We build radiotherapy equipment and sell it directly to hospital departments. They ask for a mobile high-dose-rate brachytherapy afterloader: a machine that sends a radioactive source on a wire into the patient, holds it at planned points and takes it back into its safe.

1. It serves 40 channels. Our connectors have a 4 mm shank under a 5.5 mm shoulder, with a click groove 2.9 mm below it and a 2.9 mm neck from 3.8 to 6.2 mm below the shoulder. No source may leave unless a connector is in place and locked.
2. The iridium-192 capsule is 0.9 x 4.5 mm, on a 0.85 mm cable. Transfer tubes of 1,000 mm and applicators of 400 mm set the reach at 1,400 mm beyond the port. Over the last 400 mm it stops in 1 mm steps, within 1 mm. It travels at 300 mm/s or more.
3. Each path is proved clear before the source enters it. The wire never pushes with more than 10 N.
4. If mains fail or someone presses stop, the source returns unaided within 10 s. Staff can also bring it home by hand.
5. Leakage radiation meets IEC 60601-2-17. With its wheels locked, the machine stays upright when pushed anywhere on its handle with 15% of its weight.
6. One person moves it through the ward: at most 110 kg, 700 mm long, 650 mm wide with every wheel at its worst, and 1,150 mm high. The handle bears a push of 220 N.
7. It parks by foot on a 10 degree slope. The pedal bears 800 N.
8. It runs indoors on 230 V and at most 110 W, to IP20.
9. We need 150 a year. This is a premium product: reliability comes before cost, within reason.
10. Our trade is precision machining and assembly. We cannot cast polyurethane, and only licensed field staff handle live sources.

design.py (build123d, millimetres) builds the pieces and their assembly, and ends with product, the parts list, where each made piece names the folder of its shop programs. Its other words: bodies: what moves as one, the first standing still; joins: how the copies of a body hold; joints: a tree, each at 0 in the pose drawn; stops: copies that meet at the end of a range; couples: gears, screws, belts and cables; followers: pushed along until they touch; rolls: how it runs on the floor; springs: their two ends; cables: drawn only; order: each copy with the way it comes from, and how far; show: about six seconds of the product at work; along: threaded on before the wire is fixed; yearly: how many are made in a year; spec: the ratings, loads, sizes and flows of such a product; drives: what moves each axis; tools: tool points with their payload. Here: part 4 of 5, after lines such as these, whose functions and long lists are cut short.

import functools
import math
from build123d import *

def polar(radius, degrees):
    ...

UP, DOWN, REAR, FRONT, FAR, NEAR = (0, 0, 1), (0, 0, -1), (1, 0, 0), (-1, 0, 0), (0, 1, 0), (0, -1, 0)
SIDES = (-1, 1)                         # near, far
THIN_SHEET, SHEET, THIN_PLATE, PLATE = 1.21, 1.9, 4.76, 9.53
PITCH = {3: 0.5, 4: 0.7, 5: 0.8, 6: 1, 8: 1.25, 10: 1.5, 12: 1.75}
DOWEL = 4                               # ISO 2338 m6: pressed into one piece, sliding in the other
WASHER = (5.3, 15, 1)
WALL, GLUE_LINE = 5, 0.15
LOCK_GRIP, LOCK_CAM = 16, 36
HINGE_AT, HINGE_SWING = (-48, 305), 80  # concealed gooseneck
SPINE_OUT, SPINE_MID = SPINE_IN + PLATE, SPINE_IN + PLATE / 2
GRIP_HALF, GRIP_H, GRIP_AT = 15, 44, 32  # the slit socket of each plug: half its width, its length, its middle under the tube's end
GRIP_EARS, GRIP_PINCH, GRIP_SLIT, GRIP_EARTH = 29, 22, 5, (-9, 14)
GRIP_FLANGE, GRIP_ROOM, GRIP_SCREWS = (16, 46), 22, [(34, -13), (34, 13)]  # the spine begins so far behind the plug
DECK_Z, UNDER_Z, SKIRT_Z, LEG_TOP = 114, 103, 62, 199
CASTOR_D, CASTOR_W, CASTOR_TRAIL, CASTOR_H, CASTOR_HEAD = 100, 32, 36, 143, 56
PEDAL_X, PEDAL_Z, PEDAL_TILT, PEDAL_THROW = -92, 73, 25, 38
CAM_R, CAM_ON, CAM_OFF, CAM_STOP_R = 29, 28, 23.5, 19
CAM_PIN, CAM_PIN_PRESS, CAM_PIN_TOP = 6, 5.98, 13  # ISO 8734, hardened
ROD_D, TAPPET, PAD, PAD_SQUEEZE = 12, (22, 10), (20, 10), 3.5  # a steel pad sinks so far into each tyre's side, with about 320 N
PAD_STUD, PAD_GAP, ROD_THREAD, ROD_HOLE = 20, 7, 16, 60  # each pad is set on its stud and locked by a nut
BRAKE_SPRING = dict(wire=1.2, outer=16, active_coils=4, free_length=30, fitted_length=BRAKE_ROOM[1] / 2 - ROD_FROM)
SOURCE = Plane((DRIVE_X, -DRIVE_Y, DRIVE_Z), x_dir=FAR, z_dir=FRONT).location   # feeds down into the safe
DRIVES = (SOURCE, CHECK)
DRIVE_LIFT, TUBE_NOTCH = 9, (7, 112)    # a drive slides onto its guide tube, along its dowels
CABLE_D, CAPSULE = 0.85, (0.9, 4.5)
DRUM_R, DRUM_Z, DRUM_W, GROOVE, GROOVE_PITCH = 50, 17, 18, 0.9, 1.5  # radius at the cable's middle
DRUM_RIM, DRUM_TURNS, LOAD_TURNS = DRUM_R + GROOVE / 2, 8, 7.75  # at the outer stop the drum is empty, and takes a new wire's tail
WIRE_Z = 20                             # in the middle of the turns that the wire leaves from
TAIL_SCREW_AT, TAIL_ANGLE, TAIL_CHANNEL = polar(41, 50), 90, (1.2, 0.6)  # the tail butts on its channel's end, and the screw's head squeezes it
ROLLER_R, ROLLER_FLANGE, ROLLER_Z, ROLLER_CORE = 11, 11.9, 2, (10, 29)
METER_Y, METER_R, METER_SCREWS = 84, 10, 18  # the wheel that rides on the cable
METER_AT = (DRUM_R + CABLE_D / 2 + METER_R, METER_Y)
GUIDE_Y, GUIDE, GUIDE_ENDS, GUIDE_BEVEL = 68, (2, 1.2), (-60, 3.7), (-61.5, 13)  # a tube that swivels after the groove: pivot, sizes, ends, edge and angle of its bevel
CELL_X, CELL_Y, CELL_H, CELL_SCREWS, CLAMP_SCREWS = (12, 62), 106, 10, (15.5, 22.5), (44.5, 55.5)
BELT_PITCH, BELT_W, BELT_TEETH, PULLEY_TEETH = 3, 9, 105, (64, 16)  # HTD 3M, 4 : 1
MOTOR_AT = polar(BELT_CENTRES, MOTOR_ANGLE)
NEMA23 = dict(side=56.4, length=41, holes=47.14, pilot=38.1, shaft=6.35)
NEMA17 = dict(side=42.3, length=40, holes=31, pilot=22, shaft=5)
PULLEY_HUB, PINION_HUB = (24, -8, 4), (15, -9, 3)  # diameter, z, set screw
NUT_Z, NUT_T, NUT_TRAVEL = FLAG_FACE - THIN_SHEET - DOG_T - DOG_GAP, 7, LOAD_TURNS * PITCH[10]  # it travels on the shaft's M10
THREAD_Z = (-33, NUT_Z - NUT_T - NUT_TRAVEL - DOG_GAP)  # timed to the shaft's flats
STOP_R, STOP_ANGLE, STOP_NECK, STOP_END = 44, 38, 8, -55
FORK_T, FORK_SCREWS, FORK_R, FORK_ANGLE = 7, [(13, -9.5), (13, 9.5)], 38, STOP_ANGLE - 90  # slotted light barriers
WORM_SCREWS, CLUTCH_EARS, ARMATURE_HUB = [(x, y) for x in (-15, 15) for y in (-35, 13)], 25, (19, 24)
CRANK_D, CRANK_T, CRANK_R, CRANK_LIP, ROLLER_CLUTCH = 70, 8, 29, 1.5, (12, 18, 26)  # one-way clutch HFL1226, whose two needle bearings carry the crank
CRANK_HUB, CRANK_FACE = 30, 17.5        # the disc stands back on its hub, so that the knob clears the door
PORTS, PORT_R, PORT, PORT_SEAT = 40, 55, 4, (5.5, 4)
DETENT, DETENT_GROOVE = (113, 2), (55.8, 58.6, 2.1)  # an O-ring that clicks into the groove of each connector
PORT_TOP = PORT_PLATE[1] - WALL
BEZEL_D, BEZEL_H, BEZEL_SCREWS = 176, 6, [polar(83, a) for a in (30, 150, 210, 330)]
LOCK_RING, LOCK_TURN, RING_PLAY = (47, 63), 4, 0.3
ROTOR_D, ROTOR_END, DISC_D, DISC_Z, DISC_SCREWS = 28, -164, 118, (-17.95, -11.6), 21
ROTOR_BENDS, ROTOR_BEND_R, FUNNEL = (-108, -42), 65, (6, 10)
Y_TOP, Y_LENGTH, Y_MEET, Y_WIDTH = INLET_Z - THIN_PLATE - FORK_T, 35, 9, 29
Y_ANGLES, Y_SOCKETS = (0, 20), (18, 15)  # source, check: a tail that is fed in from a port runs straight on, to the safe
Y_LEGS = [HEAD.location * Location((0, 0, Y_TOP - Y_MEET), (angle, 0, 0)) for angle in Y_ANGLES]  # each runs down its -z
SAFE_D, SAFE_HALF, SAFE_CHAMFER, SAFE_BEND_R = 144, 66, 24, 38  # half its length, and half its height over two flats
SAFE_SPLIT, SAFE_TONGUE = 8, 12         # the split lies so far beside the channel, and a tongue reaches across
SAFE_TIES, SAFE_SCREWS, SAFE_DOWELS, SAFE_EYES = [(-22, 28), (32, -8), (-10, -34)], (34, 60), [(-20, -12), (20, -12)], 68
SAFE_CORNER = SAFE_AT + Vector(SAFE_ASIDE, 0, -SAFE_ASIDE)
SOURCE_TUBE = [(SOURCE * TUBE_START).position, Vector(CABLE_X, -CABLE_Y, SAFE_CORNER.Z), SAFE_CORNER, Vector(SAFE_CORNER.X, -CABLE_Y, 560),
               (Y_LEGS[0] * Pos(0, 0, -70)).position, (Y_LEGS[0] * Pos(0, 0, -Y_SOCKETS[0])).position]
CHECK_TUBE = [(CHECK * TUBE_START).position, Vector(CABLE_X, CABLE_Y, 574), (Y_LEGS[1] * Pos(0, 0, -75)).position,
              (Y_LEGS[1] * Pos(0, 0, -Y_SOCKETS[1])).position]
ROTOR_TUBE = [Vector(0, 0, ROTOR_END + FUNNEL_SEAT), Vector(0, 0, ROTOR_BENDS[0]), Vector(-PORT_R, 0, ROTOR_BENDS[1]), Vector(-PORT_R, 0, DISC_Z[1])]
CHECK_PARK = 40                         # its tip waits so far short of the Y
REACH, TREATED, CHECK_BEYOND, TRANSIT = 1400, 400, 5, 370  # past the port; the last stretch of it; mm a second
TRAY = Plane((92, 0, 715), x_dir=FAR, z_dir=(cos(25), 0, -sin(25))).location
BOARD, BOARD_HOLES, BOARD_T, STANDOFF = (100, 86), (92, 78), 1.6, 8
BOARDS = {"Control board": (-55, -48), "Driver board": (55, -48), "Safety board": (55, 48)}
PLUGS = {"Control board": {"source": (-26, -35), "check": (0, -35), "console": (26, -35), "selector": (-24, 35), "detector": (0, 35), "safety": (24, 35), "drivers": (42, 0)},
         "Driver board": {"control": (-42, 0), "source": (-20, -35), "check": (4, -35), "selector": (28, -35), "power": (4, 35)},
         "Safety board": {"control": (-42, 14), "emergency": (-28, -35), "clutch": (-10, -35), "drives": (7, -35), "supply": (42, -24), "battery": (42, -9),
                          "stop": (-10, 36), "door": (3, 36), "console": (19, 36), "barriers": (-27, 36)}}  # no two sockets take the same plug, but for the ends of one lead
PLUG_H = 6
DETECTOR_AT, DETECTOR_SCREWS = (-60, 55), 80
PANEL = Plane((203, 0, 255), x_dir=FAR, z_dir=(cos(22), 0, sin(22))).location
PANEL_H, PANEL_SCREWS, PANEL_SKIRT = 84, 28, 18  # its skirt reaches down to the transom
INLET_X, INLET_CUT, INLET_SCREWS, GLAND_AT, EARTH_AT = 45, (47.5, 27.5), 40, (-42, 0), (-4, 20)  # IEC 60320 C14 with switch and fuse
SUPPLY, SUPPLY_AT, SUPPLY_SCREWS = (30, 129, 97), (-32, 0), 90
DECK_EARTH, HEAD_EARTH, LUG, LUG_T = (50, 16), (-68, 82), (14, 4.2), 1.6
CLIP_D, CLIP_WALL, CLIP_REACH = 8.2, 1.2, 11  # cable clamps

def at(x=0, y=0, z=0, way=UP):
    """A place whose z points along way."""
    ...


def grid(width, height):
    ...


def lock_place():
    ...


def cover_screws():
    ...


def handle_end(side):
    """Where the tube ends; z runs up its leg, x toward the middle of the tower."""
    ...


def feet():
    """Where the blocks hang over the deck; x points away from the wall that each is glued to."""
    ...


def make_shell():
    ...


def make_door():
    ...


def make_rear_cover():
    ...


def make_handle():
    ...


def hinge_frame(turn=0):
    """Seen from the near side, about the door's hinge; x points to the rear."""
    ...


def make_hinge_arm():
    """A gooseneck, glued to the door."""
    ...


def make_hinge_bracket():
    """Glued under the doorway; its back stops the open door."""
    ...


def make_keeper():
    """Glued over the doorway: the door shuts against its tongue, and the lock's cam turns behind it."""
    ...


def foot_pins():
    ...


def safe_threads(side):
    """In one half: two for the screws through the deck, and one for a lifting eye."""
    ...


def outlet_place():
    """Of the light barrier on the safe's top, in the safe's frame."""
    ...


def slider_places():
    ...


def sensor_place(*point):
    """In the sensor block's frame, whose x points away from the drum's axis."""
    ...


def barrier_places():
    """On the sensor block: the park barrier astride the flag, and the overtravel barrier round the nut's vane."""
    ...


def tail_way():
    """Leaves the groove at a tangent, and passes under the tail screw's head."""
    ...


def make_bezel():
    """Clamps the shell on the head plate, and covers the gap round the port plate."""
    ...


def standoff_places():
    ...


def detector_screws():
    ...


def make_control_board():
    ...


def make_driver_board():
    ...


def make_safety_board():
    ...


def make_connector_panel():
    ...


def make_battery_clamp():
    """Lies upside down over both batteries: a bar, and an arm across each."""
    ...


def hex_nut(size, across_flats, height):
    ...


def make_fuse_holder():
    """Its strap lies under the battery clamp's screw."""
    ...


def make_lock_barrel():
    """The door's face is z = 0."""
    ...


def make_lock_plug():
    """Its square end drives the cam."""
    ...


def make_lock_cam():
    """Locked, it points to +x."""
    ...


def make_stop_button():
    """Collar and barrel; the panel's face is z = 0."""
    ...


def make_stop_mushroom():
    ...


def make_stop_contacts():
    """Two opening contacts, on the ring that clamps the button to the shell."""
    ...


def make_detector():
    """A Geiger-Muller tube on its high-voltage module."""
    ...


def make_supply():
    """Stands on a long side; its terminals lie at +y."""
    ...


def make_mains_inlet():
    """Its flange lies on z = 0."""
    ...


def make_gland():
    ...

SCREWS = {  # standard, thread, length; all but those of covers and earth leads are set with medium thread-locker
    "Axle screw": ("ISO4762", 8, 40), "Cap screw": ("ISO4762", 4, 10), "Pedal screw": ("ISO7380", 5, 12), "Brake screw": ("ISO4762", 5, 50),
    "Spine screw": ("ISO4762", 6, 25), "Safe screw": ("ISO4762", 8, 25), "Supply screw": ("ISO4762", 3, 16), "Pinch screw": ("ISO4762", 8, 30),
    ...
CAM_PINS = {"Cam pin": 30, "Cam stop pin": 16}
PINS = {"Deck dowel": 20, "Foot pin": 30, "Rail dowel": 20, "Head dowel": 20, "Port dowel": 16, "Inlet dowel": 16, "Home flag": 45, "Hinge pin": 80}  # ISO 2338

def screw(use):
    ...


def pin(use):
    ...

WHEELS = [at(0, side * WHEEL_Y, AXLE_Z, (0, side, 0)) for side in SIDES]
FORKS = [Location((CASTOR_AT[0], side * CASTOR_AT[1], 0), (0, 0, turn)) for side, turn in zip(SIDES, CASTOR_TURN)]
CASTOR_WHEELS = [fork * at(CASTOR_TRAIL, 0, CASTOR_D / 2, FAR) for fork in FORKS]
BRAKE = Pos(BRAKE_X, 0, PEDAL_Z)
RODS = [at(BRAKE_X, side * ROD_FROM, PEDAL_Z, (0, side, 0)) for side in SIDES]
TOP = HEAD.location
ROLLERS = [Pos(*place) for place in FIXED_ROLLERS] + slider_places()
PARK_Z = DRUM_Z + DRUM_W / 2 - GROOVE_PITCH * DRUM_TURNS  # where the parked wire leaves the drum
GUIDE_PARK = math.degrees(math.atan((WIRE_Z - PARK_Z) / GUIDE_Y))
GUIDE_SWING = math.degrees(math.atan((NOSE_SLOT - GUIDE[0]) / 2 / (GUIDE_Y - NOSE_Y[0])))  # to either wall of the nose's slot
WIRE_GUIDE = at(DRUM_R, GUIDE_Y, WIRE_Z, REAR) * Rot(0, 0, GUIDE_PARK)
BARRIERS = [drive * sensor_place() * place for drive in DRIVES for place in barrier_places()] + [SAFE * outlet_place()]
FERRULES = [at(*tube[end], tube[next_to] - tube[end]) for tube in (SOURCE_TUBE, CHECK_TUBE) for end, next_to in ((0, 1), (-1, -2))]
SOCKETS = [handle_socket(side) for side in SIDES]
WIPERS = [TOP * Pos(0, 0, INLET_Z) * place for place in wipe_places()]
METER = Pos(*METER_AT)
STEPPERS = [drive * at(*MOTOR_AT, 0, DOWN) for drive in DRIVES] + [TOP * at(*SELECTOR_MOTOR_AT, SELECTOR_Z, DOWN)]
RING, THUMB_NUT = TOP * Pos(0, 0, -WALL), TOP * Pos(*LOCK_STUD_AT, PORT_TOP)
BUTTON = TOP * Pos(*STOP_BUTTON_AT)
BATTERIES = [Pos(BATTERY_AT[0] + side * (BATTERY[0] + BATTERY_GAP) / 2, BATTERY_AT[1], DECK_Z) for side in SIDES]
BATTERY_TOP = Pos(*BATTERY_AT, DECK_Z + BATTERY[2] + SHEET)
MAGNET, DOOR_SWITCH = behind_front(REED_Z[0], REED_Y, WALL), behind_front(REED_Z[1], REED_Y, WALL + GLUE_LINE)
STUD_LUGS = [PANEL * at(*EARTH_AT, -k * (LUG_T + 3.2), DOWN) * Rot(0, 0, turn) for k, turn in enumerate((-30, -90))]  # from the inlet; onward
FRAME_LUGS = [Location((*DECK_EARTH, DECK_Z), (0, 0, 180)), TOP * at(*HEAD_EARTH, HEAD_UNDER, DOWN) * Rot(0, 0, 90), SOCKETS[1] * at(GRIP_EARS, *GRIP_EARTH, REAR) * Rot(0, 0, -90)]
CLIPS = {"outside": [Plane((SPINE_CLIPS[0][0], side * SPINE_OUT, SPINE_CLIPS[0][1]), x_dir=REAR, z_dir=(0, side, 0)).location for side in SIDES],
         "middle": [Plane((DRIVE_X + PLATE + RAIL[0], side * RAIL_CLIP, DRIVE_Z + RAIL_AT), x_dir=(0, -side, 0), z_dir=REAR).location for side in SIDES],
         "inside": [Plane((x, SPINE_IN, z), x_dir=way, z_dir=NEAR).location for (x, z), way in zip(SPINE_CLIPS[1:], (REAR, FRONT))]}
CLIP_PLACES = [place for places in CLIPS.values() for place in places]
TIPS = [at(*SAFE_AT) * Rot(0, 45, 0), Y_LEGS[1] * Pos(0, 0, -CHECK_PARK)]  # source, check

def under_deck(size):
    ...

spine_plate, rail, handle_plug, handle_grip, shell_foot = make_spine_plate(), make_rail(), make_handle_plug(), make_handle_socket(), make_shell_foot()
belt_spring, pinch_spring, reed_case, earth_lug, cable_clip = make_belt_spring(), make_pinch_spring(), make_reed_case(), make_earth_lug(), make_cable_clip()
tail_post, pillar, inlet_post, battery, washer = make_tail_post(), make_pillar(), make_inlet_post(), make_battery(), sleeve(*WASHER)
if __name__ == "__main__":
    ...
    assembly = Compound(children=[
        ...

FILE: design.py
        TRAY * Pos(*BOARDS["Control board"], STANDOFF) * make_control_board(),  # Control board-1
        TRAY * Pos(*BOARDS["Driver board"], STANDOFF) * make_driver_board(),  # Driver board-1
        TRAY * Pos(*BOARDS["Safety board"], STANDOFF) * make_safety_board(),  # Safety board-1
        TRAY * Pos(*DETECTOR_AT, STANDOFF) * make_detector(),  # Detector-1
        *[TRAY * Pos(x, y, STANDOFF + BOARD_T) * screw("Board screw") for x, y in standoff_places() + detector_screws()],  # Board screw
        Pos(*SUPPLY_AT, DECK_Z) * make_supply(),  # Supply-1
        *[place * screw("Supply screw") for place in under_deck(3)],  # Supply screw
        *[place * battery for place in BATTERIES],  # Battery
        BATTERY_TOP * at(way=DOWN) * make_battery_clamp(),  # Battery clamp-1
        BATTERY_TOP * make_fuse_holder(),  # Battery fuse-1
        BATTERY_TOP * Pos(0, 0, 1) * screw("Battery screw"),  # Battery screw-1
        PANEL * make_connector_panel(),  # Connector panel-1
        *[PANEL * Pos(x, y, SHEET) * screw("Panel screw") for x, y in grid(2 * SPINE_MID, 2 * PANEL_SCREWS)],  # Panel screw
        PANEL * Pos(INLET_X, 0, SHEET) * make_mains_inlet(),  # Mains inlet-1
        *[PANEL * Pos(INLET_X, side * INLET_SCREWS / 2, SHEET + 3) * screw("Mains screw") for side in SIDES],  # Mains screw
        *[PANEL * at(INLET_X, side * INLET_SCREWS / 2, 0, DOWN) * hex_nut(3, 5.5, 2.4) for side in SIDES],  # Mains nut
        PANEL * Pos(*GLAND_AT, SHEET) * make_gland(),  # Gland-1
        PANEL * Pos(*GLAND_AT, -5) * hex_nut(16, 22, 5),  # Gland nut-1
        PANEL * Pos(*EARTH_AT, SHEET) * screw("Earth stud"),  # Earth stud-1
        *[place * earth_lug for place in STUD_LUGS + FRAME_LUGS],  # Earth lug
        *[place * Pos(0, 0, LUG_T) * hex_nut(4, 7, 3.2) for place in STUD_LUGS],  # Earth nut
        *[place * Pos(0, 0, LUG_T) * screw("Earth screw") for place in FRAME_LUGS],  # Earth screw
        *[place * cable_clip for place in CLIP_PLACES],  # Cable clip
        *[place * Pos(0, 0, 2 * CLIP_WALL) * screw("Clip screw") for place in CLIP_PLACES],  # Clip screw

        Pos() * make_shell(),  # Shell-1
        *[place * shell_foot for place in feet()],  # Shell foot
        *[Pos(x, y, UNDER_Z) * pin("Foot pin") for x, y in foot_pins()],  # Foot pin
        Pos() * make_hinge_bracket(),  # Hinge bracket-1
        at(HINGE_AT[0], -PINS["Hinge pin"] / 2, HINGE_AT[1], FAR) * pin("Hinge pin"),  # Hinge pin-1
        Pos() * make_hinge_arm(),  # Hinge arm-1
        Pos() * make_door(),  # Door-1
        Pos() * make_keeper(),  # Keeper-1
        MAGNET * reed_case,  # Door magnet-1
        DOOR_SWITCH * reed_case,  # Door switch-1
        lock_place() * make_lock_barrel(),  # Lock barrel-1
        lock_place() * make_lock_plug(),  # Lock plug-1
        lock_place() * Pos(0, 0, -LOCK_GRIP) * make_lock_cam(),  # Lock cam-1
        lock_place() * at(0, 0, -LOCK_GRIP - 2, DOWN) * washer,  # Lock washer-1
        lock_place() * at(0, 0, -LOCK_GRIP - 2 - WASHER[2], DOWN) * screw("Lock screw"),  # Lock screw-1
        lock_place() * Pos(0, 0, -WALL - 3.5) * hex_nut(19, 22, 3.5),  # Lock nut-1
        TOP * make_bezel(),  # Bezel-1
        *[TOP * Pos(x, y, BEZEL_H) * screw("Bezel screw") for x, y in BEZEL_SCREWS],  # Bezel screw
        BUTTON * make_stop_button(),  # Stop button-1
        BUTTON * make_stop_mushroom(),  # Stop mushroom-1
        BUTTON * make_stop_contacts(),  # Stop contacts-1
        Pos() * make_handle(),  # Handle-1
        *[handle_end(side) * handle_plug for side in SIDES],  # Handle plug
        *[place * handle_grip for place in SOCKETS],  # Handle socket
        *[place * at(PLATE, y, z, REAR) * screw("Handle screw") for place in SOCKETS for y, z in GRIP_SCREWS],  # Handle screw
        *[place * at(GRIP_PINCH, GRIP_HALF, 0, FAR) * screw("Pinch screw") for place in SOCKETS],  # Pinch screw
        Pos() * make_rear_cover(),  # Rear cover-1
        *[place * screw("Cover screw") for place in cover_screws()],  # Cover screw
    ])


# ---------------------------------------------------------------- the product

def copies(name, first, last=None):
    """The copies first to last; with one number, so many from the first on."""
    first, last = (1, first) if last is None else (first, last)
    return [f"{name}-{k}" for k in range(first, last + 1)]


def share(k, name, each=1):
    """The copies of a piece that belong to side or drive k."""
    return copies(name, k * each + 1, (k + 1) * each)


def spot(place, *point):
    return [round(v, 3) for v in (place * Pos(*point)).position]


def along(place, way=UP, length=1):
    return [round(v * length, 6) for v in (place * Pos(*way)).position - place.position]


def thread(size, start, end, male=False, pitch=None):
    return {"male": male, "d": size, "pitch": pitch or PITCH[size], "from": list(start), "to": list(end)}


def threads_at(size, places, depth):
    return [thread(size, spot(place), spot(place, 0, 0, -depth)) for place in places]


def made(name, material, finish, **more):
    return {name: {"folder": name.lower().replace(" ", "_").replace("-", "_"), "material": material, "finish": finish, **more}}


def bought(name, sold_as, material=None, finish=None, grams=None, **more):
    words = {"material": material, "finish": finish, "grams": grams}
    return {name: {"bought": sold_as, **{word: value for word, value in words.items() if value}, **more}}


def hinge(name, on, place, moves=None, **more):
    return {"name": name, "type": "hinge", "on": on, "moves": moves or name, "at": spot(place), "axis": along(place), **more}


def slide(name, on, place, way, travel, **more):
    return {"name": name, "type": "slide", "on": on, "moves": name, "at": spot(place), "axis": along(place, way), "range": list(travel), **more}


def put(names, way, travel, frame=Pos()):
    return {"put": [names] if isinstance(names, str) else names, "from": along(frame, way), "travel": travel}


def feed(name, degrees):
    """A drum's turn, with that of the guide and the two wheels that its wire moves."""
    swing = math.degrees(math.atan((WIRE_Z - PARK_Z - GROOVE_PITCH * degrees / 360) / GUIDE_Y)) - GUIDE_PARK
    return {name: degrees, f"{name} guide": round(swing, 1), f"{name} meter": round(-degrees * DRUM_R / METER_R), f"{name} roller 5": round(degrees * DRUM_R / ROLLER_R)}


def group(name, *steps):
    return {"group": name, "steps": list(steps)}


ALU, SHEET_ALU, STAINLESS, FREE_STAINLESS, ACETAL = "aluminium 6061-T6", "aluminium 5052-H32", "stainless steel 304", "stainless steel 303", "acetal (POM)"
WHITE, BLUE, GREY = "#e9ebee paint", "#7fa6d6 paint", "#66748a paint"
MAIN_WHEEL, CASTOR = "wheel 250 x 50, polyamide with elastomer tyre, 150 kg", "stem castor 100 x 32, M12, 80 kg"
DRIVE_STEPPER = "closed-loop stepper motor 56 x 41, 24 V 1.5 A, 0.55 N m, with encoder"
SELECTOR_STEPPER = "closed-loop stepper motor 42 x 40, 24 V 1.5 A, 0.42 N m, with encoder"
WORM_MOTOR, CLUTCH = "DC motor with worm gearbox, 24 V 1 A, 60 rpm, 1 N m", "spring-applied tooth clutch with saw teeth, 24 V 5 W, 3 N m, bores 8"
IDLER = "flanged idler 22 x 19 on two ball bearings, bore 5"
ENCODER, SHIELD = "incremental encoder 26 mm, 5 V, 1000 lines, shaft 6", "source safe of sintered tungsten alloy, two stepped halves"
CAM_LOCK, STOP = "cam lock with domed head 38, barrel 19, turn 90", "latching red mushroom head for a 22 mm hole"

PIECES = {
    **made("Shell", "PA6", WHITE), **made("Door", "PA6", WHITE),
    **made("Rear cover", "ABS", BLUE), **made("Near arch", "ABS", GREY), **made("Far arch", "ABS", GREY),
    **made("Shell foot", "PA12", "white plastic"), **made("Hinge bracket", "PA12", "white plastic"), **made("Hinge arm", "PA12", "white plastic"),
    **made("Keeper", "PA12", "white plastic"), **made("Hub cap", ACETAL, "white plastic"),
    **made("Handle", STAINLESS, "stainless steel"), **made("Handle plug", STAINLESS, "stainless steel"), **made("Handle socket", ALU, "aluminium"),
    **made("Castor weight", "structural steel S355", GREY),
    **made("Base", "cast iron", GREY), **made("Axle", "steel C45", "zinc steel"), **made("Pedal", "structural steel S355", "nickel"),
    **made("Pedal bar", "structural steel S355", "nickel"), **made("Pedal shaft", "alloy steel 42CrMo4", "nickel"),
    **made("Brake block", ALU, "aluminium"), **made("Brake cam", "steel C45", "blackened steel"),
    **made("Brake pad", FREE_STAINLESS, "stainless steel", threads=[thread(6, (0, 0, -2.5), (0, 0, -PAD_STUD), True)]),
    **made("Brake rod", FREE_STAINLESS, "stainless steel", threads=[thread(6, (0, 0, -2.5), (0, 0, -9), True)]),
    **made("Tappet", "brass C360", "brass", threads=[thread(6, (0, 0, 0), (0, 0, -TAPPET[1]))]),
    **made("Brake spring", "spring steel", "steel"), **made("Belt spring", "spring steel", "steel"), **made("Pinch spring", "spring steel", "steel"),
    **made("Spine plate", ALU, "aluminium"), **made("Rail", ALU, "aluminium"),
    **made("Source tube", STAINLESS, "stainless steel", flexible=True), **made("Check tube", STAINLESS, "stainless steel", flexible=True),
    **made("Rotor tube", STAINLESS, "stainless steel", flexible=True), **made("Ferrule", STAINLESS, "stainless steel"),
    **made("Drive plate", ALU, "aluminium"), **made("Bearing housing", ALU, "aluminium"), **made("Drum", ALU, "aluminium"),
    **made("Drum shaft", "case-hardening steel 16MnCr5", "blackened steel", threads=[thread(10, (0, 0, THREAD_Z[0] - 2.5), (0, 0, THREAD_Z[1]), True)]),
    **made("Stop nut", "brass C360", "brass", threads=[thread(10, (0, 0, 0), (0, 0, -NUT_T))]), **made("Stop post", FREE_STAINLESS, "stainless steel"),
    **made("Park dog", STAINLESS, "stainless steel"), **made("End dog", STAINLESS, "stainless steel"), **made("Park flag", STAINLESS, "stainless steel"),
    **made("Sensor block", ALU, "aluminium"), **made("Slider", "brass C360", "brass"), **made("Slider shoe", STAINLESS, "stainless steel"),
    **made("Nose", "brass C360", "brass"), **made("Guide pivot", FREE_STAINLESS, "stainless steel"), **made("Wire guide", STAINLESS, "stainless steel"),
    **made("Meter wheel", FREE_STAINLESS, "stainless steel"), **made("Tube clamp", "brass C360", "brass"),
    **made("Tail post", ALU, "aluminium"), **made("Tail plate", ALU, "aluminium"),
    **made("Crank", ALU, "aluminium", threads=[thread(5, (CRANK_R, 0, CRANK_FACE), (CRANK_R, 0, CRANK_FACE - CRANK_T))]),
    **made("Crank knob", "brass C360", "brass", threads=[thread(5, (0, 0, -2), (0, 0, -7.5), True)]),
    **made("Head plate", ALU, "aluminium"), **made("Port plate", STAINLESS, "stainless steel"), **made("Bezel", ALU, "aluminium"),
    **made("Lock ring", STAINLESS, "stainless steel"),
    **made("Pillar", ALU, "aluminium"), **made("Selector plate", ALU, "aluminium"), **made("Rotor shaft", ALU, "aluminium"), **made("Rotor disc", ALU, "aluminium"),
    **made("Funnel", FREE_STAINLESS, "stainless steel"), **made("Inlet post", ALU, "aluminium"), **made("Inlet plate", ALU, "aluminium"),
    **made("Wipe block", ACETAL, "white plastic"), **made("Y-piece", FREE_STAINLESS, "stainless steel"),
    **made("Tray", SHEET_ALU, "aluminium"), **made("Connector panel", STAINLESS, "stainless steel"), **made("Battery clamp", STAINLESS, "stainless steel"),
    **made("Control board", "FR4", "green plastic"), **made("Driver board", "FR4", "green plastic"), **made("Safety board", "FR4", "green plastic"),

    **{use: {"bought": f"{standard} M{size}x{length}"} for use, (standard, size, length) in SCREWS.items()},
    **{use: {"bought": f"ISO2338 {DOWEL}x{length}"} for use, length in PINS.items()},
    **{use: {"bought": f"hardened dowel pin {CAM_PIN} m6 x {length}, steel, ISO 8734", "material": "hardened steel, 60 HRC"} for use, length in CAM_PINS.items()},
    **{f"{use} bearing {ring}": {"bought": f"BEARING {size}"} for use, size in (("Wheel", 6004), ("Drum", 6001), ("Rotor", 6801)) for ring in ("inner", "outer")},
    **{f"{use} washer": {"bought": "large or penny washer ISO7093 M5, 15 x 1, zinc steel", "material": "steel"} for use in ("Pedal", "Crank", "Lock")},
    **bought("Wheel", MAIN_WHEEL, "PA6", "#6f757b plastic", 900), **bought("Tyre", MAIN_WHEEL, "rubber", "#4d524f rubber", 1100),
    **bought("Circlip", "shaft circlip DIN 471 20 x 1.2, groove 19 x 1.3", "spring steel", "blackened steel", flexible=True),
    **bought("Castor stem", CASTOR, "steel", GREY, 150, threads=[thread(12, (0, 0, CASTOR_H), (0, 0, CASTOR_H + 20), True)]),
    **bought("Castor fork", CASTOR, "PA6", "#66748a plastic", 230), **bought("Castor wheel", CASTOR, "PA6", "#66748a plastic", 110),
    **bought("Castor tyre", CASTOR, "rubber", "#33373a rubber", 90),
    # A specialist sinters and machines the safe to this drawing; its shielding is his to prove
    **bought("Near shield", SHIELD, "tungsten", "dark grey steel", 14200, threads=threads_at(8, safe_threads(1), 16)),
    **bought("Far shield", SHIELD, "tungsten", "dark grey steel", 18400,
             threads=threads_at(8, safe_threads(-1), 16) + threads_at(8, [Pos(*tie, SAFE_SPLIT) for tie in SAFE_TIES], 18)
             + threads_at(3, [outlet_place() * Pos(*hole, -FORK_T) for hole in FORK_SCREWS], 7)),
    **bought("Source capsule", "iridium-192 source wire: capsule 0.9 x 4.5 on a cable of 0.85", "stainless steel 316", "stainless steel"),
    **bought("Check tip", "check wire: inactive tip 0.9 x 4.5 on a cable of 0.85", "stainless steel 316", "stainless steel"),
    **bought("Key", "parallel key DIN6885 A 4 x 4 x 10, steel C45", "steel C45"),
    **bought("Roller", IDLER, "aluminium", "aluminium", 20), **bought("Roller core", IDLER, "steel", "steel", 12),
    **bought("Roller washer", "spacer ring 5.3 x 10 x 2", "steel", "steel"), **bought("Guide clip", "DIN6799 3.2", flexible=True),
    **bought("Keeper belt", "endless flat belt 18 x 1, fabric-reinforced rubber", "rubber", "#c9a227 rubber", 15),
    **bought("Timing belt", f"timing belt {BELT_TEETH * BELT_PITCH}-{BELT_PITCH}M-{BELT_W}", "rubber", "black rubber", 7),
    **bought("Pulley", "toothed pulley 64-3M-9 without flanges, bore 12", "aluminium", "aluminium", threads=threads_at(4, [at(PULLEY_HUB[0] / 2, 0, PULLEY_HUB[1], REAR)], 6)),
    **{name: {"bought": f"toothed pulley 16-3M-9, bore {motor['shaft']}", "material": "aluminium", "finish": "aluminium",
              "threads": threads_at(3, [at(PINION_HUB[0] / 2, 0, PINION_HUB[1], REAR)], (PINION_HUB[0] - motor["shaft"]) / 2)}
       for name, motor in (("Drive pinion", NEMA23), ("Selector pinion", NEMA17))},
    **bought("Drive motor", DRIVE_STEPPER, "steel", "black paint", 455), **bought("Drive rotor", DRIVE_STEPPER, "steel", "steel", 15),
    **bought("Drive encoder", DRIVE_STEPPER, "ABS", "black plastic", 20),
    **bought("Selector motor", SELECTOR_STEPPER, "steel", "black paint", 270, threads=threads_at(3, [Pos(*hole) for hole in grid(NEMA17["holes"], NEMA17["holes"])], 5)),
    **bought("Selector rotor", SELECTOR_STEPPER, "steel", "steel", 9), **bought("Selector encoder", SELECTOR_STEPPER, "ABS", "black plastic", 20),
    **bought("Cable encoder", ENCODER, "aluminium", "black paint", 35, threads=threads_at(3, [Pos(0, side * METER_SCREWS / 2) for side in SIDES], 6)),
    **bought("Cable encoder shaft", ENCODER, "steel", "steel", 10),
    **bought("Load cell", "beam load cell 50 N, 5 V bridge", "aluminium", "aluminium", 12, threads=threads_at(3, [Pos(x, 0, CELL_H) for x in CLAMP_SCREWS], 8)),
    **bought("Light barrier", "slotted light barrier 5 V, slot 5, push-pull output, high when lit", "PC", "black plastic", 3),
    **bought("Probe", "flat inductive proximity switch 26 x 8 x 4, 5 V, range 1.5, high when near", "brass", "nickel", 4),
    **bought("Wipe pad", "felt plug 4.3 x 5", "felt", "white felt"), **bought("Detent ring", f"ORING {DETENT[0]}x{DETENT[1]}", "rubber NBR", "black rubber"),
    **bought("Emergency motor", WORM_MOTOR, "steel", "zinc steel", 380, threads=threads_at(4, [Pos(*hole) for hole in WORM_SCREWS], 6)),
    **bought("Emergency shaft", WORM_MOTOR, "steel", "steel", 16),
    **bought("Clutch coil", CLUTCH, "steel", "zinc steel", 50, threads=threads_at(3, [Pos(side * CLUTCH_EARS, 0, 4) for side in SIDES], 4)),
    **bought("Clutch rotor", CLUTCH, "steel", "steel", 25),
    **bought("Clutch armature", CLUTCH, "steel", "steel", 20, threads=threads_at(3, [at(8, 0, sum(ARMATURE_HUB) / 2, REAR)], 5)),
    **bought("Drum spacer", "spacer ring 12 x 16 x 4", "steel", "steel"), **bought("One-way clutch", "drawn cup roller clutch HFL1226", "steel", "steel", 18),
    **bought("Lock stud", "STUD M4x18"), **bought("Thumb nut", "DIN466 M4"), **bought("Pad nut", "ISO4035 M6"), **bought("Mains nut", "ISO4032 M3"),
    **bought("Rotor wave washer", "wave spring washer for bearing 6801, 20 N", "spring steel", "steel", flexible=True),
    **bought("Drum wave washer", "wave spring washer for bearing 6001, 60 N", "spring steel", "steel", flexible=True),
    **bought("Door switch", "magnetic door switch, two reed contacts 30 V 0.5 A, closes within 18 mm", "ABS", "white plastic", 4),
    **bought("Door magnet", "cased magnet 28 x 8 x 7", "ABS", "white plastic", 5),
    **bought("Earth lug", "toothed ring terminal 2.5 mm2, M4", "copper", "tin", 1.2), **bought("Cable clip", "nylon cable clamp for 8 mm, screw M4", "PA6", "white plastic"),
    **bought("Battery fuse", "blade fuse 5 A 32 V in a holder with a mounting strap", "PA6", "black plastic", 12),
    **bought("Home sensor", "inductive proximity switch M8 x 30, 5 to 24 V", "brass", "nickel", 12, threads=[thread(8, (0, 0, 0), (0, 0, -30), True, 1)]),
    **bought("Sensor nut", "ISO4035 M8x1"), **bought("Earth nut", "ISO4032 M4"), **bought("Standoff", "STANDOFF M3x8"),
    **bought("Clinch nut", "CLINCH M4"),
    **bought("Detector", "Geiger-Muller detector module, 5 V 30 mA", "FR4", "dark green plastic", 45),
    **bought("Supply", "medical power supply 100-240 V to 24 V 4.5 A 108 W, enclosed, adjustable to 28 V", "aluminium", "aluminium", 340,
             threads=threads_at(3, [at(0, side * SUPPLY_SCREWS / 2, 0, DOWN) for side in SIDES], 6)),
    **bought("Battery", "sealed lead battery 12 V 5 Ah", "ABS", "dark grey plastic", 1600),
    **bought("Mains inlet", "IEC 60320 C14 inlet with two-pole switch and fuse, 250 V 2 A", "PA6", "black plastic", 30),
    **bought("Gland", "GLAND M16"), **bought("Gland nut", "gland lock nut M16 x 1.5", "PA6", "grey plastic", threads=[thread(16, (0, 0, 0), (0, 0, 5), pitch=1.5)]),
    **bought("Lock barrel", CAM_LOCK, "zinc", "chrome", 55, threads=[thread(19, (0, 0, 0), (0, 0, 0.2 - LOCK_GRIP), True, 1)]),
    **bought("Lock plug", CAM_LOCK, "zinc", "chrome", 20, threads=threads_at(4, [at(0, 0, -LOCK_GRIP - 1.9, DOWN)], 7)),
    **bought("Lock cam", "lock tongue 36, square 7", "steel", "zinc steel"),
    **bought("Lock nut", "back nut M19 x 1", "brass", "nickel", threads=[thread(19, (0, 0, 0), (0, 0, 3.5), pitch=1)]),
    **bought("Stop button", STOP, "PA6", "yellow plastic", 10, threads=[thread(22, (0, 0, 0), (0, 0, -14), True, 1)]), **bought("Stop mushroom", STOP, "PA6", "red plastic", 10),
    **bought("Stop contacts", "contact block 2 NC, 24 V 5 A, on its ring nut", "PA6", "black plastic", 25, threads=[thread(22, (0, 0, -WALL), (0, 0, -14), pitch=1)]),
}

SIDE_NAMES, DRIVE_NAMES = ("near", "far"), ("source", "check")
MM_A_DEGREE, PORT_STEP = math.radians(DRUM_R), 360 / PORTS
# A stroke takes the tip from park to the port, and 1400 (the check wire 1405) beyond, at 370 mm a second.
MEET_TO_PORT = ROTOR_TUBE[0].Z - Y_TOP + Y_MEET + FilletPolyline(*ROTOR_TUBE, radius=ROTOR_BEND_R).length + PORT_TOP - DISC_Z[1]
SAFE_TO_TUBE_END = FilletPolyline(SAFE_CORNER - Vector(SAFE_BEND_R + 1, 0, 0), *SOURCE_TUBE[2:], radius=SAFE_BEND_R).length - 1 - math.pi / 4 * SAFE_BEND_R
PARK_TO_MEET = [SAFE_TO_TUBE_END + Y_SOCKETS[0], CHECK_PARK]
AT_PORT = [round((length + MEET_TO_PORT) / MM_A_DEGREE) for length in PARK_TO_MEET]
STROKE = [start + math.ceil(beyond / MM_A_DEGREE) for start, beyond in zip(AT_PORT, (REACH, REACH + CHECK_BEYOND))]

BODIES = {
    "frame": [],
    "pedal": ["Pedal-1", "Pedal bar-1", "Pedal shaft-1", "Pedal washer-1", "Pedal screw-1", "Brake cam-1", "Cam pin-1"],
    "door": ["Door-1", "Hinge arm-1", "Lock barrel-1", "Lock nut-1", "Door magnet-1"],
    "lock": ["Lock plug-1", "Lock cam-1", "Lock washer-1", "Lock screw-1"],
    "stop button": ["Stop mushroom-1"],
    "connector lock": ["Lock ring-1", "Lock stud-1"],
    "thumb nut": ["Thumb nut-1"],
    "selector": ["Rotor shaft-1", "Rotor disc-1", "Rotor tube-1", "Funnel-1", "Home flag-1", "Pulley-3", "Pulley set screw-3", *copies("Disc screw", 2), *copies("Rotor bearing inner", 2),
                 "Probe-1", *copies("Probe screw", 2)],
    "selector motor": ["Selector rotor-1", "Selector pinion-1", "Pinion set screw-3"],
    "emergency motor": ["Emergency shaft-1", "Clutch rotor-1"],
    "crank": ["Crank-1", "One-way clutch-1", "Crank knob-1"],
}
JOINTS = [
    hinge("pedal", "frame", BRAKE * at(way=REAR), range=[0, PEDAL_THROW], holds_by=["Tappet-1", "Brake cam-1"]),
    hinge("door", "frame", at(HINGE_AT[0], 0, HINGE_AT[1], NEAR), range=[0, HINGE_SWING], after={"lock": 90}, holds_by="hand"),
    hinge("lock", "door", lock_place(), range=[0, 90], holds_by=["Lock barrel-1", "Lock plug-1"]),
    slide("stop button", "frame", BUTTON, DOWN, (0, 5), holds_by=["Stop button-1", "Stop mushroom-1"]),
    hinge("connector lock", "frame", TOP, range=[0, LOCK_TURN], after={"thumb nut": 180}, holds_by=["Thumb nut-1", "Port plate-1"]),
    hinge("thumb nut", "connector lock", THUMB_NUT, type="screw", pitch=PITCH[4], range=[0, 12 * 360], comes_out=True),
    hinge("selector", "frame", TOP, range=[0, 360 - PORT_STEP]),
    hinge("selector motor", "frame", STEPPERS[2] * at(way=DOWN)),
    hinge("emergency motor", "frame", SOURCE),
]
STOPS = [{"joint": "pedal", "at": end, "between": ["Brake cam-1", "Cam stop pin-1"]} for end in (0, PEDAL_THROW)]
STOPS += [{"joint": "connector lock", "at": end, "between": ["Lock stud-1", "Port plate-1"]} for end in (0, LOCK_TURN)]
STOPS += [{"joint": "door", "at": HINGE_SWING, "between": ["Hinge arm-1", "Hinge bracket-1"]}]
COUPLES = [{"follows": "selector motor", "drive": "selector", "between": ["Selector pinion-1", "Pulley-3"], "belt": "Timing belt-3"}]
JOINS = [["Pedal bar-1", "Pedal-1", "weld"], ["Door magnet-1", "Door-1", "glue"], ["Door switch-1", "Shell-1", "glue"],
         ["Handle plug-1", "Handle-1", "weld"], ["Handle plug-2", "Handle-1", "weld"], ["Hinge bracket-1", "Shell-1", "glue"], ["Keeper-1", "Shell-1", "glue"],
         ["Hinge arm-1", "Door-1", "glue"], ["Hinge pin-1", "Hinge bracket-1", "glue"], ["Cam pin-1", "Brake cam-1", "press"], *[[name, "Brake block-1", "press"] for name in copies("Cam stop pin", 2)],
         ["One-way clutch-1", "Crank-1", "press"], ["Funnel-1", "Rotor shaft-1", "glue"], ["Home flag-1", "Rotor shaft-1", "press"],
         ["Rotor tube-1", "Funnel-1", "glue"], ["Rotor tube-1", "Rotor disc-1", "glue"]]
JOINS += [[foot, "Shell-1", "glue"] for foot in copies("Shell foot", 4)] + [[name, "Base-1", "press"] for name in copies("Deck dowel", 4) + copies("Foot pin", 4)]
JOINS += [[ferrule, f"{tube} tube-1", "braze"] for k, tube in enumerate(("Source", "Check")) for ferrule in share(k, "Ferrule", 2)]  # in a vacuum furnace
JOINS += [[name, "Inlet plate-1", "press"] for name in copies("Inlet dowel", 2)] + [[f"Handle plug-{n}", f"Handle socket-{n}", "clamp"] for n in (1, 2)]
JOINS += [["Lock stud-1", "Lock ring-1", "press"], *[[name, "Tray-1", "press"] for name in copies("Standoff", 14) + copies("Clinch nut", 4)]]  # they clinch the sheet
JOINS += [[name, "Head plate-1", "press"] for name in copies("Head dowel", 2) + copies("Port dowel", 2)]
FOLLOWERS, SPRINGS = [], []

for k, side in enumerate(SIDE_NAMES):
    n = k + 1
    BODIES[f"{side} wheel"] = [f"Wheel-{n}", f"Tyre-{n}", *share(k, "Wheel bearing outer", 2)]
    BODIES[f"{side} castor"] = [f"Castor fork-{n}"]
    BODIES[f"{side} castor wheel"] = [f"Castor wheel-{n}", f"Castor tyre-{n}"]
    BODIES[f"{side} brake"] = [f"Brake rod-{n}", f"Tappet-{n}", f"Pad nut-{n}", f"Brake pad-{n}"]
    JOINTS += [hinge(f"{side} wheel", "frame", at(*WHEELS[k].position, FAR), after={"pedal": PEDAL_THROW}), hinge(f"{side} castor", "frame", FORKS[k]),
               hinge(f"{side} castor wheel", f"{side} castor", CASTOR_WHEELS[k]), slide(f"{side} brake", "frame", RODS[k], UP, (CAM_OFF - CAM_ON - 0.1, 0.5))]
    FOLLOWERS += [{"joint": f"{side} brake", "between": [f"Tappet-{n}", "Brake cam-1"], "toward": -1}]
    SPRINGS += [{"copy": f"Brake spring-{n}", "from": [f"{side} brake", spot(RODS[k])], "to": ["frame", spot(RODS[k], 0, 0, BRAKE_SPRING["fitted_length"])]}]
    JOINS += [[name, f"Rail-{n}", "press"] for name in share(k, "Rail dowel", 2)]

for k, (name, drive) in enumerate(zip(DRIVE_NAMES, DRIVES)):
    n = k + 1
    BODIES[name] = [f"{piece}-{n}" for piece in ("Drum", "Drum shaft", "Drum spacer", "Key", "Drum set screw", "Tail clamp screw", "Pulley", "Pulley set screw", "Park flag", "Park dog", "End dog")]
    BODIES[name] += share(k, "Drum bearing inner", 2) + share(k, "Dog set screw", 2)
    BODIES[f"{name} guide"] = [f"Guide pivot-{n}", f"Wire guide-{n}", f"Guide clip-{n}"]
    BODIES[f"{name} motor"] = [f"Drive rotor-{n}", f"Drive pinion-{n}", f"Pinion set screw-{n}"]
    BODIES[f"{name} stop nut"] = [f"Stop nut-{n}"]
    BODIES[f"{name} meter"] = [f"Meter wheel-{n}", f"Cable encoder shaft-{n}", f"Meter set screw-{n}"]
    JOINTS += [hinge(name, "frame", drive, range=[0, 360 * LOAD_TURNS]), hinge(f"{name} motor", "frame", drive * Pos(*MOTOR_AT)),
               slide(f"{name} stop nut", "frame", drive * Pos(0, 0, NUT_Z), DOWN, (0, NUT_TRAVEL)), hinge(f"{name} meter", "frame", drive * METER),
               hinge(f"{name} guide", "frame", drive * WIRE_GUIDE, range=[round(end * GUIDE_SWING - GUIDE_PARK, 2) for end in SIDES], holds_by="load")]
    COUPLES += [{"follows": f"{name} motor", "drive": name, "between": [f"Drive pinion-{n}", f"Pulley-{n}"], "belt": f"Timing belt-{n}"},
                {"follows": f"{name} stop nut", "drive": name, "ratio": PITCH[10] / 360, "between": [f"Stop nut-{n}", f"Drum shaft-{n}"]}]
    STOPS += [{"joint": name, "at": end, "between": [f"{dog_name} dog-{n}", f"Stop nut-{n}"]} for end, dog_name in ((0, "Park"), (360 * LOAD_TURNS, "End"))]
    JOINS += [[f"Wire guide-{n}", f"Guide pivot-{n}", "glue"]]
    for m, (copy, place) in enumerate(zip(share(k, "Roller", 5), ROLLERS), 1):
        BODIES[f"{name} roller {m}"] = [copy]
        JOINTS += [hinge(f"{name} roller {m}", "frame", drive * place)]
        if m < len(ROLLERS):
            COUPLES += [{"follows": f"{name} roller {m}", "drive": name, "between": [copy, f"Drum-{n}"], "belt": f"Keeper belt-{n}", "crossed": True}]
BODIES["source"] += ["Clutch armature-1", "Armature set screw-1", "Crank washer-1", "Crank screw-1"]
JOINTS += [hinge("crank", "source", SOURCE, holds_by="hand")]  # free one way only: the other way it winds the source in

def drive_steps(k):
    """One cable drive, built on the bench. The keeper belt is laid on with its slider pushed back; the timing belt is hung on the pinion
    and slid sideways onto the plain pulley. "Wound" stands for both."""
    n, frame = k + 1, DRIVES[k]

    def add_on(names, way=UP, travel=50):
        return put(names, way, travel, frame)

    def bearing(m):
        return [f"Drum bearing inner-{2 * k + m}", f"Drum bearing outer-{2 * k + m}"]
    motor = group(f"motor {n}", {"put": [f"Drive motor-{n}", f"Drive rotor-{n}", f"Drive encoder-{n}"]}, add_on(f"Drive pinion-{n}", DOWN, 25), add_on(f"Pinion set screw-{n}", REAR, 10))
    steps = [{"put": [f"Drive plate-{n}"]}, add_on(bearing(1)), add_on(f"Drum shaft-{n}", UP, 80), add_on(bearing(2)), add_on(f"Drum wave washer-{n}"),
             add_on(f"Bearing housing-{n}", UP, 60), add_on(share(k, "Housing screw", 3)), add_on(f"Sensor block-{n}", DOWN), add_on(share(k, "Sensor block screw", 2))]
    if k == 0:
        steps += [add_on(copies("Tail post", 2), DOWN), add_on(copies("Tail post screw", 2))]
    steps += [add_on(f"Drum spacer-{n}"), add_on(f"Key-{n}", REAR, 10), add_on(f"Drum-{n}"), add_on(f"Drum set screw-{n}", REAR, 10), add_on(f"Tail clamp screw-{n}", UP, 10),
              *[step for m, (spring, place) in enumerate(zip(("Belt", "Pinch"), slider_places()), 2 * k + 1)
                for step in (group(f"slider {m}", {"put": [f"Slider-{m}"]}, put(f"{spring} spring-{n}", FRONT, 20, frame * place)), add_on(f"@slider {m}", DOWN, 20))],
              put(f"Slider shoe-{2 * k + 1}", REAR, 45, frame * slider_places()[0]), add_on(f"Slider shoe-{2 * k + 2}"),
              add_on([f"Cable encoder-{n}", f"Cable encoder shaft-{n}"], DOWN), add_on(share(k, "Encoder screw", 2)), add_on(f"Meter wheel-{n}"), add_on(f"Meter set screw-{n}", REAR, 6),
              add_on(share(k, "Roller washer", 3)), *[add_on(list(pair)) for pair in zip(share(k, "Roller", 5), share(k, "Roller core", 5))], add_on(share(k, "Roller screw", 5)),
              {"put": [f"Keeper belt-{n}"], "in_place": "wound"},
              group(f"nose {n}", {"put": [f"Nose-{n}"]}, group(f"guide {n}", {"put": [f"Guide pivot-{n}"]}, put(f"Wire guide-{n}", FRONT, 12, frame * WIRE_GUIDE)),
                    add_on(f"@guide {n}", FRONT, 20), add_on(f"Guide clip-{n}", UP, 12)),
              add_on(f"@nose {n}"), add_on(share(k, "Nose screw", 2)),
              add_on(f"Load cell-{n}"), add_on(share(k, "Cell screw", 2)), add_on(f"Tube clamp-{n}", FAR, 30), add_on(share(k, "Clamp screw", 2)),
              motor, add_on(f"@motor {n}"), add_on(share(k, "Motor screw", 4)),
              add_on(f"Pulley-{n}", DOWN, 80), add_on(f"Pulley set screw-{n}", REAR, 10), {"put": [f"Timing belt-{n}"], "in_place": "wound"},
              add_on(f"Park flag-{n}", DOWN, 70), add_on(f"Park dog-{n}", DOWN, 70), add_on(f"Dog set screw-{2 * k + 1}", REAR, 10),
              group(f"stop {n}", {"put": [f"Stop nut-{n}"]}, add_on(f"Stop post-{n}", (*polar(1, STOP_ANGLE), 0), 20)), add_on(f"@stop {n}", DOWN, 70), add_on(f"Stop post screw-{n}", DOWN, 60),
              add_on(f"End dog-{n}", DOWN, 40), add_on(f"Dog set screw-{2 * k + 2}", REAR, 10), *barrier_steps(2 * k), *barrier_steps(2 * k + 1)]
    if k == 0:  # a feeler gauge sets the armature 0.3 off the rotor
        steps += [group("emergency drive", {"put": ["Tail plate-1"]}, add_on(["Emergency motor-1", "Emergency shaft-1"], DOWN, 30), add_on(copies("Worm screw", 4)),
                        add_on(["Clutch coil-1", "Clutch rotor-1", "Clutch armature-1"], UP, 30), add_on(copies("Clutch screw", 2), DOWN)),
                  add_on("@emergency drive", DOWN, 30), add_on(copies("Tail plate screw", 2), DOWN), add_on("Armature set screw-1", REAR, 10),
                  group("crank", {"put": ["Crank-1"]}, add_on("One-way clutch-1"), add_on("Crank knob-1")), add_on("@crank", UP, 35), add_on("Crank washer-1"), add_on("Crank screw-1")]
    return steps


def barrier_steps(k):
    return [put(f"Light barrier-{k + 1}", REAR, 25, BARRIERS[k]), put(share(k, "Barrier screw", 2), UP, 15, BARRIERS[k])]


def tube_group(k):
    """A guide tube with its two ferrules."""
    name = DRIVE_NAMES[k]
    return group(f"{name} tube", {"put": [f"{name.title()} tube-1"]}, *[put(f"Ferrule-{m + 1}", DOWN, 15, FERRULES[m]) for m in (2 * k, 2 * k + 1)])


def spine_steps(k):
    """A spine plate with the handle's socket."""
    n, side = k + 1, SIDES[k]
    return [group(f"spine {n}", {"put": [f"Spine plate-{n}"]}, put(f"Handle socket-{n}", (0, side, 0), 50), put(share(k, "Handle screw", 2), (0, -side, 0), 30),
                  *[put(name, UP, 15, FRAME_LUGS[2]) for name in ("Earth lug-5", "Earth screw-3") if side > 0]), put(f"@spine {n}", UP, 40)]


def selector_steps():
    def add_on(names, way=UP, travel=50):
        return put(names, way, travel, TOP)
    return [
        {"put": ["Selector plate-1"]},
        group("selector motor", {"put": ["Selector motor-1", "Selector rotor-1", "Selector encoder-1"]}, add_on("Selector pinion-1", DOWN, 25), add_on("Pinion set screw-3", REAR, 10)),
        add_on("@selector motor"), add_on(copies("Selector motor screw", 4), DOWN), add_on("Home sensor-1", DOWN), add_on("Sensor nut-1"), add_on("Sensor nut-2", DOWN),
        add_on(copies("Inlet post", 2), DOWN), add_on(copies("Inlet post screw", 2)), add_on(copies("Pillar", 4)), add_on(copies("Selector screw", 4), DOWN),
        add_on(["Rotor bearing inner-2", "Rotor bearing outer-2"]),
        group("rotor", {"put": ["Rotor shaft-1"]}, add_on("Home flag-1", REAR, 15), {"put": ["Rotor tube-1"], "in_place": "threaded"}, add_on("Funnel-1", DOWN, 15),
              add_on("Rotor disc-1", UP, 20), add_on(copies("Disc screw", 2)), add_on("Probe-1"), add_on(copies("Probe screw", 2)), add_on(["Rotor bearing inner-1", "Rotor bearing outer-1"])),
        add_on("@rotor", UP, 170),
        group("head plate", {"put": ["Head plate-1"]}, add_on(copies("Head dowel", 2)), add_on(copies("Port dowel", 2)), add_on("Earth lug-4", DOWN), add_on("Earth screw-2", DOWN)),
        add_on("@head plate"), add_on(copies("Pillar screw", 4)), group("lock ring", {"put": ["Lock ring-1"]}, add_on("Lock stud-1", DOWN, 25)), add_on("@lock ring"),
        add_on("Rotor wave washer-1"), group("port plate", {"put": ["Port plate-1"]}, add_on("Detent ring-1", DOWN), add_on("Probe-2", DOWN), add_on(copies("Probe screw", 3, 4), DOWN)),
        add_on("@port plate"), add_on(copies("Port screw", 4)),
        add_on("Pulley-3", DOWN), add_on("Pulley set screw-3", REAR, 10), {"put": ["Timing belt-3"], "in_place": "wound"},  # slid sideways onto the plain pulley
        group("inlet", {"put": ["Inlet plate-1"]}, add_on(copies("Inlet dowel", 2), DOWN), add_on("Wipe block-1"),
              *[put(f"Wipe {part}-{n}", UP, 20, place) for n, place in enumerate(WIPERS, 1) for part in ("pad", "screw")],
              add_on("Light barrier-6", DOWN), add_on("Y-piece-1", DOWN), add_on(copies("Y screw", 2), DOWN, 60)),
        add_on("@inlet", DOWN), add_on(copies("Inlet screw", 2), DOWN)]


def side_steps(k):
    """Brake rod, pad, castor, weight and wheel of one side."""
    n, out = k + 1, (0, SIDES[k], 0)
    inside, outside = ([f"Wheel bearing {ring}-{2 * k + m}" for ring in ("inner", "outer")] for m in (1, 2))
    return [put(f"Brake rod-{n}", out, 160), group(f"pad {n}", {"put": [f"Brake pad-{n}"]}, put(f"Pad nut-{n}", (0, -SIDES[k], 0), 20)), put(f"@pad {n}", out, 20),
            put([f"Castor {part}-{n}" for part in ("stem", "fork", "wheel", "tyre")], DOWN, 30),
            put(f"Castor weight-{n}", UP, 30), put(share(k, "Weight screw", 2), UP, 70),
            group(f"wheel {n}", {"put": [f"Wheel-{n}", f"Tyre-{n}"]}, put(inside, (0, -SIDES[k], 0), 20), put(outside, out, 20)),
            put(f"@wheel {n}", out, 70), put(f"Circlip-{n}", out, 15), put(f"Hub cap-{n}", out, 20), put(f"Cap screw-{n}", out, 15)]


ORDER = [
    {"put": ["Base-1"]}, put(copies("Deck dowel", 4) + copies("Foot pin", 4), UP, 40), put("Axle-1", UP, 40), put(copies("Axle screw", 2), UP, 50), put("Earth lug-3", UP, 12), put("Earth screw-1", UP, 12),
    group("brake block", {"put": ["Brake block-1"]}, put("Brake cam-1", DOWN, 60), put("Cam stop pin-1", FRONT, 20), put("Cam stop pin-2", REAR, 20),
          put(copies("Tappet", 2), DOWN, 40), put(copies("Brake spring", 2), DOWN, 40)),
    put("@brake block", DOWN, 60), put(copies("Brake screw", 4), DOWN, 60), put("Pedal shaft-1", FRONT, 220), put("Cam pin-1", DOWN, 50),
    group("pedal", {"put": ["Pedal-1"]}, put("Pedal bar-1", REAR, 20)), put("@pedal", FRONT, 20), put("Pedal washer-1", FRONT, 20), put("Pedal screw-1", FRONT, 20),
    tube_group(0), group("safe", {"put": ["Far shield-1"]}, put("@source tube", NEAR, 20), put("Near shield-1", NEAR, 30), put(copies("Tie screw", 3), NEAR, 70), *barrier_steps(4)),
    put("@safe", UP, 150), put(copies("Safe screw", 4), DOWN, 40), put("Supply-1", UP, 120), put(copies("Supply screw", 2), DOWN, 30),
    put(copies("Battery", 2), UP, 150), put("Battery clamp-1", UP, 50), put("Battery fuse-1", UP, 20), put("Battery screw-1", UP, 120),
    *spine_steps(0), *spine_steps(1), put(copies("Spine screw", 6), DOWN, 40),
    *[step for k in range(2) for step in (group(f"rail {k + 1}", {"put": [f"Rail-{k + 1}"]}, put(share(k, "Rail dowel", 2), FRONT, 20)), put(f"@rail {k + 1}", REAR, 60))],
    *[put(copies("Rail screw", 2 * m + 1, 2 * m + 2), way, 30) for m, way in enumerate((NEAR, FAR, FAR, NEAR))],
    group("source drive", *drive_steps(0)), {"put": ["@source drive"], "path": [[0, 0, DRIVE_LIFT], [-200, 0, 0]]}, put(copies("Drive screw", 4), FRONT, 30),
    group("selector", *selector_steps()), put("@selector", UP, 250, TOP), put(copies("Head screw", 4), UP, 30, TOP),
    tube_group(1), put("@check tube", DOWN, 16, Y_LEGS[1]),
    group("check drive", *drive_steps(1)), {"put": ["@check drive"], "path": [[0, 0, -DRIVE_LIFT], [-200, 0, 0]]}, put(copies("Drive screw", 5, 8), FRONT, 30),
    put(copies("Tube set screw", 2), FRONT, 15), put(copies("Y set screw", 2), FRONT, 15, TOP),
    group("tray", {"put": ["Tray-1"]}, put(copies("Clinch nut", 2), FAR, 120), put(copies("Clinch nut", 3, 4), NEAR, 120), put(copies("Standoff", 14), DOWN, 15, TRAY),
          put([f"{name}-1" for name in (*BOARDS, "Detector")], UP, 30, TRAY), put(copies("Board screw", 14), UP, 20, TRAY)),
    put("@tray", DOWN, 80, TRAY), put(copies("Tray screw", 2), NEAR, 25), put(copies("Tray screw", 3, 4), FAR, 25),
    group("panel", {"put": ["Connector panel-1"]}, put(["Mains inlet-1", "Gland-1", "Earth stud-1"], UP, 40, PANEL), put(copies("Mains screw", 2), UP, 15, PANEL),
          put(["Gland nut-1", *copies("Mains nut", 2)], DOWN, 20, PANEL), *[put(f"Earth {part}-{n}", DOWN, 20, PANEL) for n in (1, 2) for part in ("lug", "nut")]),
    put("@panel", UP, 60, PANEL), put(copies("Panel screw", 4), UP, 20, PANEL),
    *[{"put": [f"{piece}-{n}"], "path": [along(place, UP, 25), [150, 0, 0]]} for n, place in enumerate(CLIP_PLACES, 1) for piece in ("Cable clip", "Clip screw")],
    put("Near arch-1", NEAR, 120), put("Far arch-1", FAR, 120), put(copies("Arch screw", 3), NEAR, 20), put(copies("Arch screw", 4, 6), FAR, 20),
    *side_steps(0), *side_steps(1),
    group("shell", {"put": ["Shell-1"]},
          *[put(f"Shell foot-{n}", REAR, 20, place) for n, place in enumerate(feet(), 1)],
          group("hinge", {"put": ["Hinge arm-1"]}, put("Hinge bracket-1", UP, 20, hinge_frame(HINGE_SWING).location * at(way=FAR)), put("Hinge pin-1", NEAR, 90)), put("@hinge", REAR, 40),
          group("door", {"put": ["Door-1"]}, put(["Lock barrel-1", "Lock plug-1"], UP, 30, lock_place()), put("Lock nut-1", DOWN, 20, lock_place())),
          put("@door", FRONT, 60), put("Keeper-1", REAR, 30), put("Door magnet-1", UP, 10, MAGNET), put("Door switch-1", UP, 10, DOOR_SWITCH),
          *[put(f"Lock {part}-1", DOWN, 20, lock_place()) for part in ("cam", "washer", "screw")],
          put(["Stop button-1", "Stop mushroom-1"], UP, 20, TOP), put("Stop contacts-1", DOWN, 20, TOP)),
    {"put": ["@shell"], "path": [[0, 0, 500], [-640, 0, 0]]},  # its open back passes round the frame, and it is then lowered
    put("Bezel-1", UP, 20, TOP), put(copies("Bezel screw", 4), UP, 30, TOP), put("Thumb nut-1", UP, 20, TOP),
    group("handle", {"put": ["Handle-1"]}, put(copies("Handle plug", 2), DOWN, 30, handle_end(-1))), put("@handle", UP, 80, handle_end(-1)),
    put(copies("Pinch screw", 2), FAR, 40, SOCKETS[1]),
    {"put": ["Rear cover-1"], "path": [along(TOP, REAR, 60), [250, 0, 0]]},
    *[put(f"Cover screw-{k + 1}", UP, 20, place) for k, place in enumerate(cover_screws())],
    # With its drum at the outer stop, the check wire is fed in tip first behind the door. The source's tail is pushed in through a port and clamped,
    # while the capsule is still in its container; the drive then winds it in. The console's service key bridges the door's switch for this
    {"put": ["Check tip-1"], "in_place": "threaded"}, {"put": ["Source capsule-1"], "in_place": "threaded"},
]



def run(corners, radius, body="frame"):
    """Points along straight runs with rounded corners."""
    points = [Vector(*corner) for corner in corners]
    ways = [(b - a).normalized() for a, b in zip(points, points[1:])]
    through = [(points[0], ways[0])]
    for k, (before, after) in enumerate(zip(ways, ways[1:]), 1):
        room = min((points[k] - points[k + step]).length * (0.95 if k + step in (0, len(ways)) else 0.495) for step in (-1, 1))
        cut = max(0.5, min(radius * math.tan(math.radians(before.get_angle(after)) / 2), room))
        through += [(points[k] - before * cut, before), (points[k] + after * cut, after)]
    return [[body, [round(v, 2) for v in point], [round(v, 4) for v in way]] for point, way in through + [(points[-1], ways[-1])]]


def cable(d, colour, *corners):
    return {"d": d, "finish": f"{colour} rubber", "through": run(corners, 4 * d)}


def on(frame, *points):
    return [spot(frame, *point) for point in points]


def plug(board, name, rise=38, shift=0):
    """The last two points of a lead: over its socket, and in it."""
    x, y = (a + b for a, b in zip(BOARDS[f"{board} board"], PLUGS[f"{board} board"][name]))
    shift = (0, shift) if abs(PLUGS[f"{board} board"][name][0]) > 40 else (shift, 0)
    return on(TRAY, (x + shift[0], y + shift[1], rise), (x + shift[0], y + shift[1], STANDOFF + BOARD_T + PLUG_H))


def wire(k):
    """From the tail clamp, eight turns round the drum, through the swivelling guide and the guide tube to the parked tip."""
    drive, name, front, way = DRIVES[k], DRIVE_NAMES[k], DRUM_Z + DRUM_W / 2, tail_way()
    tail = [[name, spot(drive, *way.position_at(part) - (0, 0, 0.15)), along(drive, tuple(-way.tangent_at(part)))] for part in (1, 0.5, 0)]
    coil = [[name, spot(drive, *polar(DRUM_R, a), front - GROOVE_PITCH * a / 360), along(drive, (*polar(1, a + 90), 0))] for a in range(TAIL_ANGLE + 45, 360 * DRUM_TURNS + 1, 45)]
    tube = ([SOURCE_TUBE[1], SAFE_CORNER - Vector(SAFE_BEND_R, 0, 0)], CHECK_TUBE[1:3] + [spot(TIPS[1], 0, 0, -6)])[k]
    guide = run([*on(drive, (DRUM_R, 0, PARK_Z)), *on(drive * WIRE_GUIDE, (GUIDE_ENDS[1] + 4, 0, 0)), *on(drive, (DRUM_R, METER_Y, WIRE_Z)), *tube], SAFE_BEND_R)
    tip = ["frame", spot(TIPS[k], 0, 0, -CAPSULE[1] / 2), along(TIPS[k])]
    return [{"d": CABLE_D, "finish": "stainless steel", "through": points} for points in (tail + coil, guide + [tip])]


def clipped(clip, offset, low, high):
    """Two points of a lead that runs up through a clamp, so far off its middle."""
    x, y, _ = spot(clip, CLIP_REACH + offset[0], 0, CLIP_D / 2 + CLIP_WALL + offset[1])
    return [(x, y, low), (x, y, high)]


def from_lug(lug, length=14):
    return on(lug, *[(LUG[0] + more, 0, LUG[1] / 2) for more in (0, length)])


def drive_leads(k):
    """Motor leads go up outside the spine and in through its window; sensor leads go up the middle."""
    drive, name, side = DRIVES[k], DRIVE_NAMES[k], SIDES[k]
    (x, y), out = MOTOR_AT, -80

    def outside(lane, offset):
        return [*clipped(CLIPS["outside"][k], (offset, 0), 530, 580), (135 + lane, side * 150, 608), (135 + lane, side * 90, 608)]

    def middle(lane, *points):
        end = plug("Safety", "barriers", 54, -3) if (name, lane) == ("source", 2) else plug("Control", name, 44 + 3 * lane, 3 * lane - 4)
        return [*on(drive, *points), *clipped(CLIPS["middle"][k], polar(2.2, 90 * lane), min(spot(drive, *points[-1])[2], 515), 572),
                *on(TRAY, (-40 + 20 * k, -112, 48 + 3 * lane)), *end]
    barriers = [[spot(sensor_place() * place, x, 0, -FORK_T / 2) for x in (24, 44)] for place in barrier_places()]
    return [cable(5, "black", *on(drive, (x - NEMA23["side"] / 2, y, 22), (out - 8, y, 22), (out, y, -75)), *outside(8, 1.5),
                  *on(TRAY, (side * 60, -60, 62)), *([spot(TRAY, 0, -50, 42)] if k == 0 else []), *plug("Driver", name, 42 + 14 * k)),
            cable(3, "grey", *on(drive, (x - 20, y, NEMA23["length"] + 5), (out, y, NEMA23["length"] + 5), (out, y - 12, -65)), *outside(0, -2.5),
                  *([spot(TRAY, 40, -50, 40), spot(TRAY, -20, -50, 40)] if k else []), *plug("Control", name, 40, -7)),
            cable(3, "grey", *middle(0, (*METER_AT, -PLATE - 22), (*METER_AT, -50))),
            cable(2.5, "grey", *middle(1, (CELL_X[0], CELL_Y, 6), (2, CELL_Y, 6), (4, 112, 16), (8, 132, 14), (8, 132, -45), (64, 132, -50))),
            *[cable(2.5, "grey", *middle(2 + m, *points)) for m, points in enumerate(barriers)]]


def selector_lead(lane, *points):
    return cable(3, "grey", *on(TOP, *points, (62 + 4 * lane, -70, -205), (0, -77, -225 - 4 * lane)), *plug("Control", "selector", 40, 3 * lane - 6))
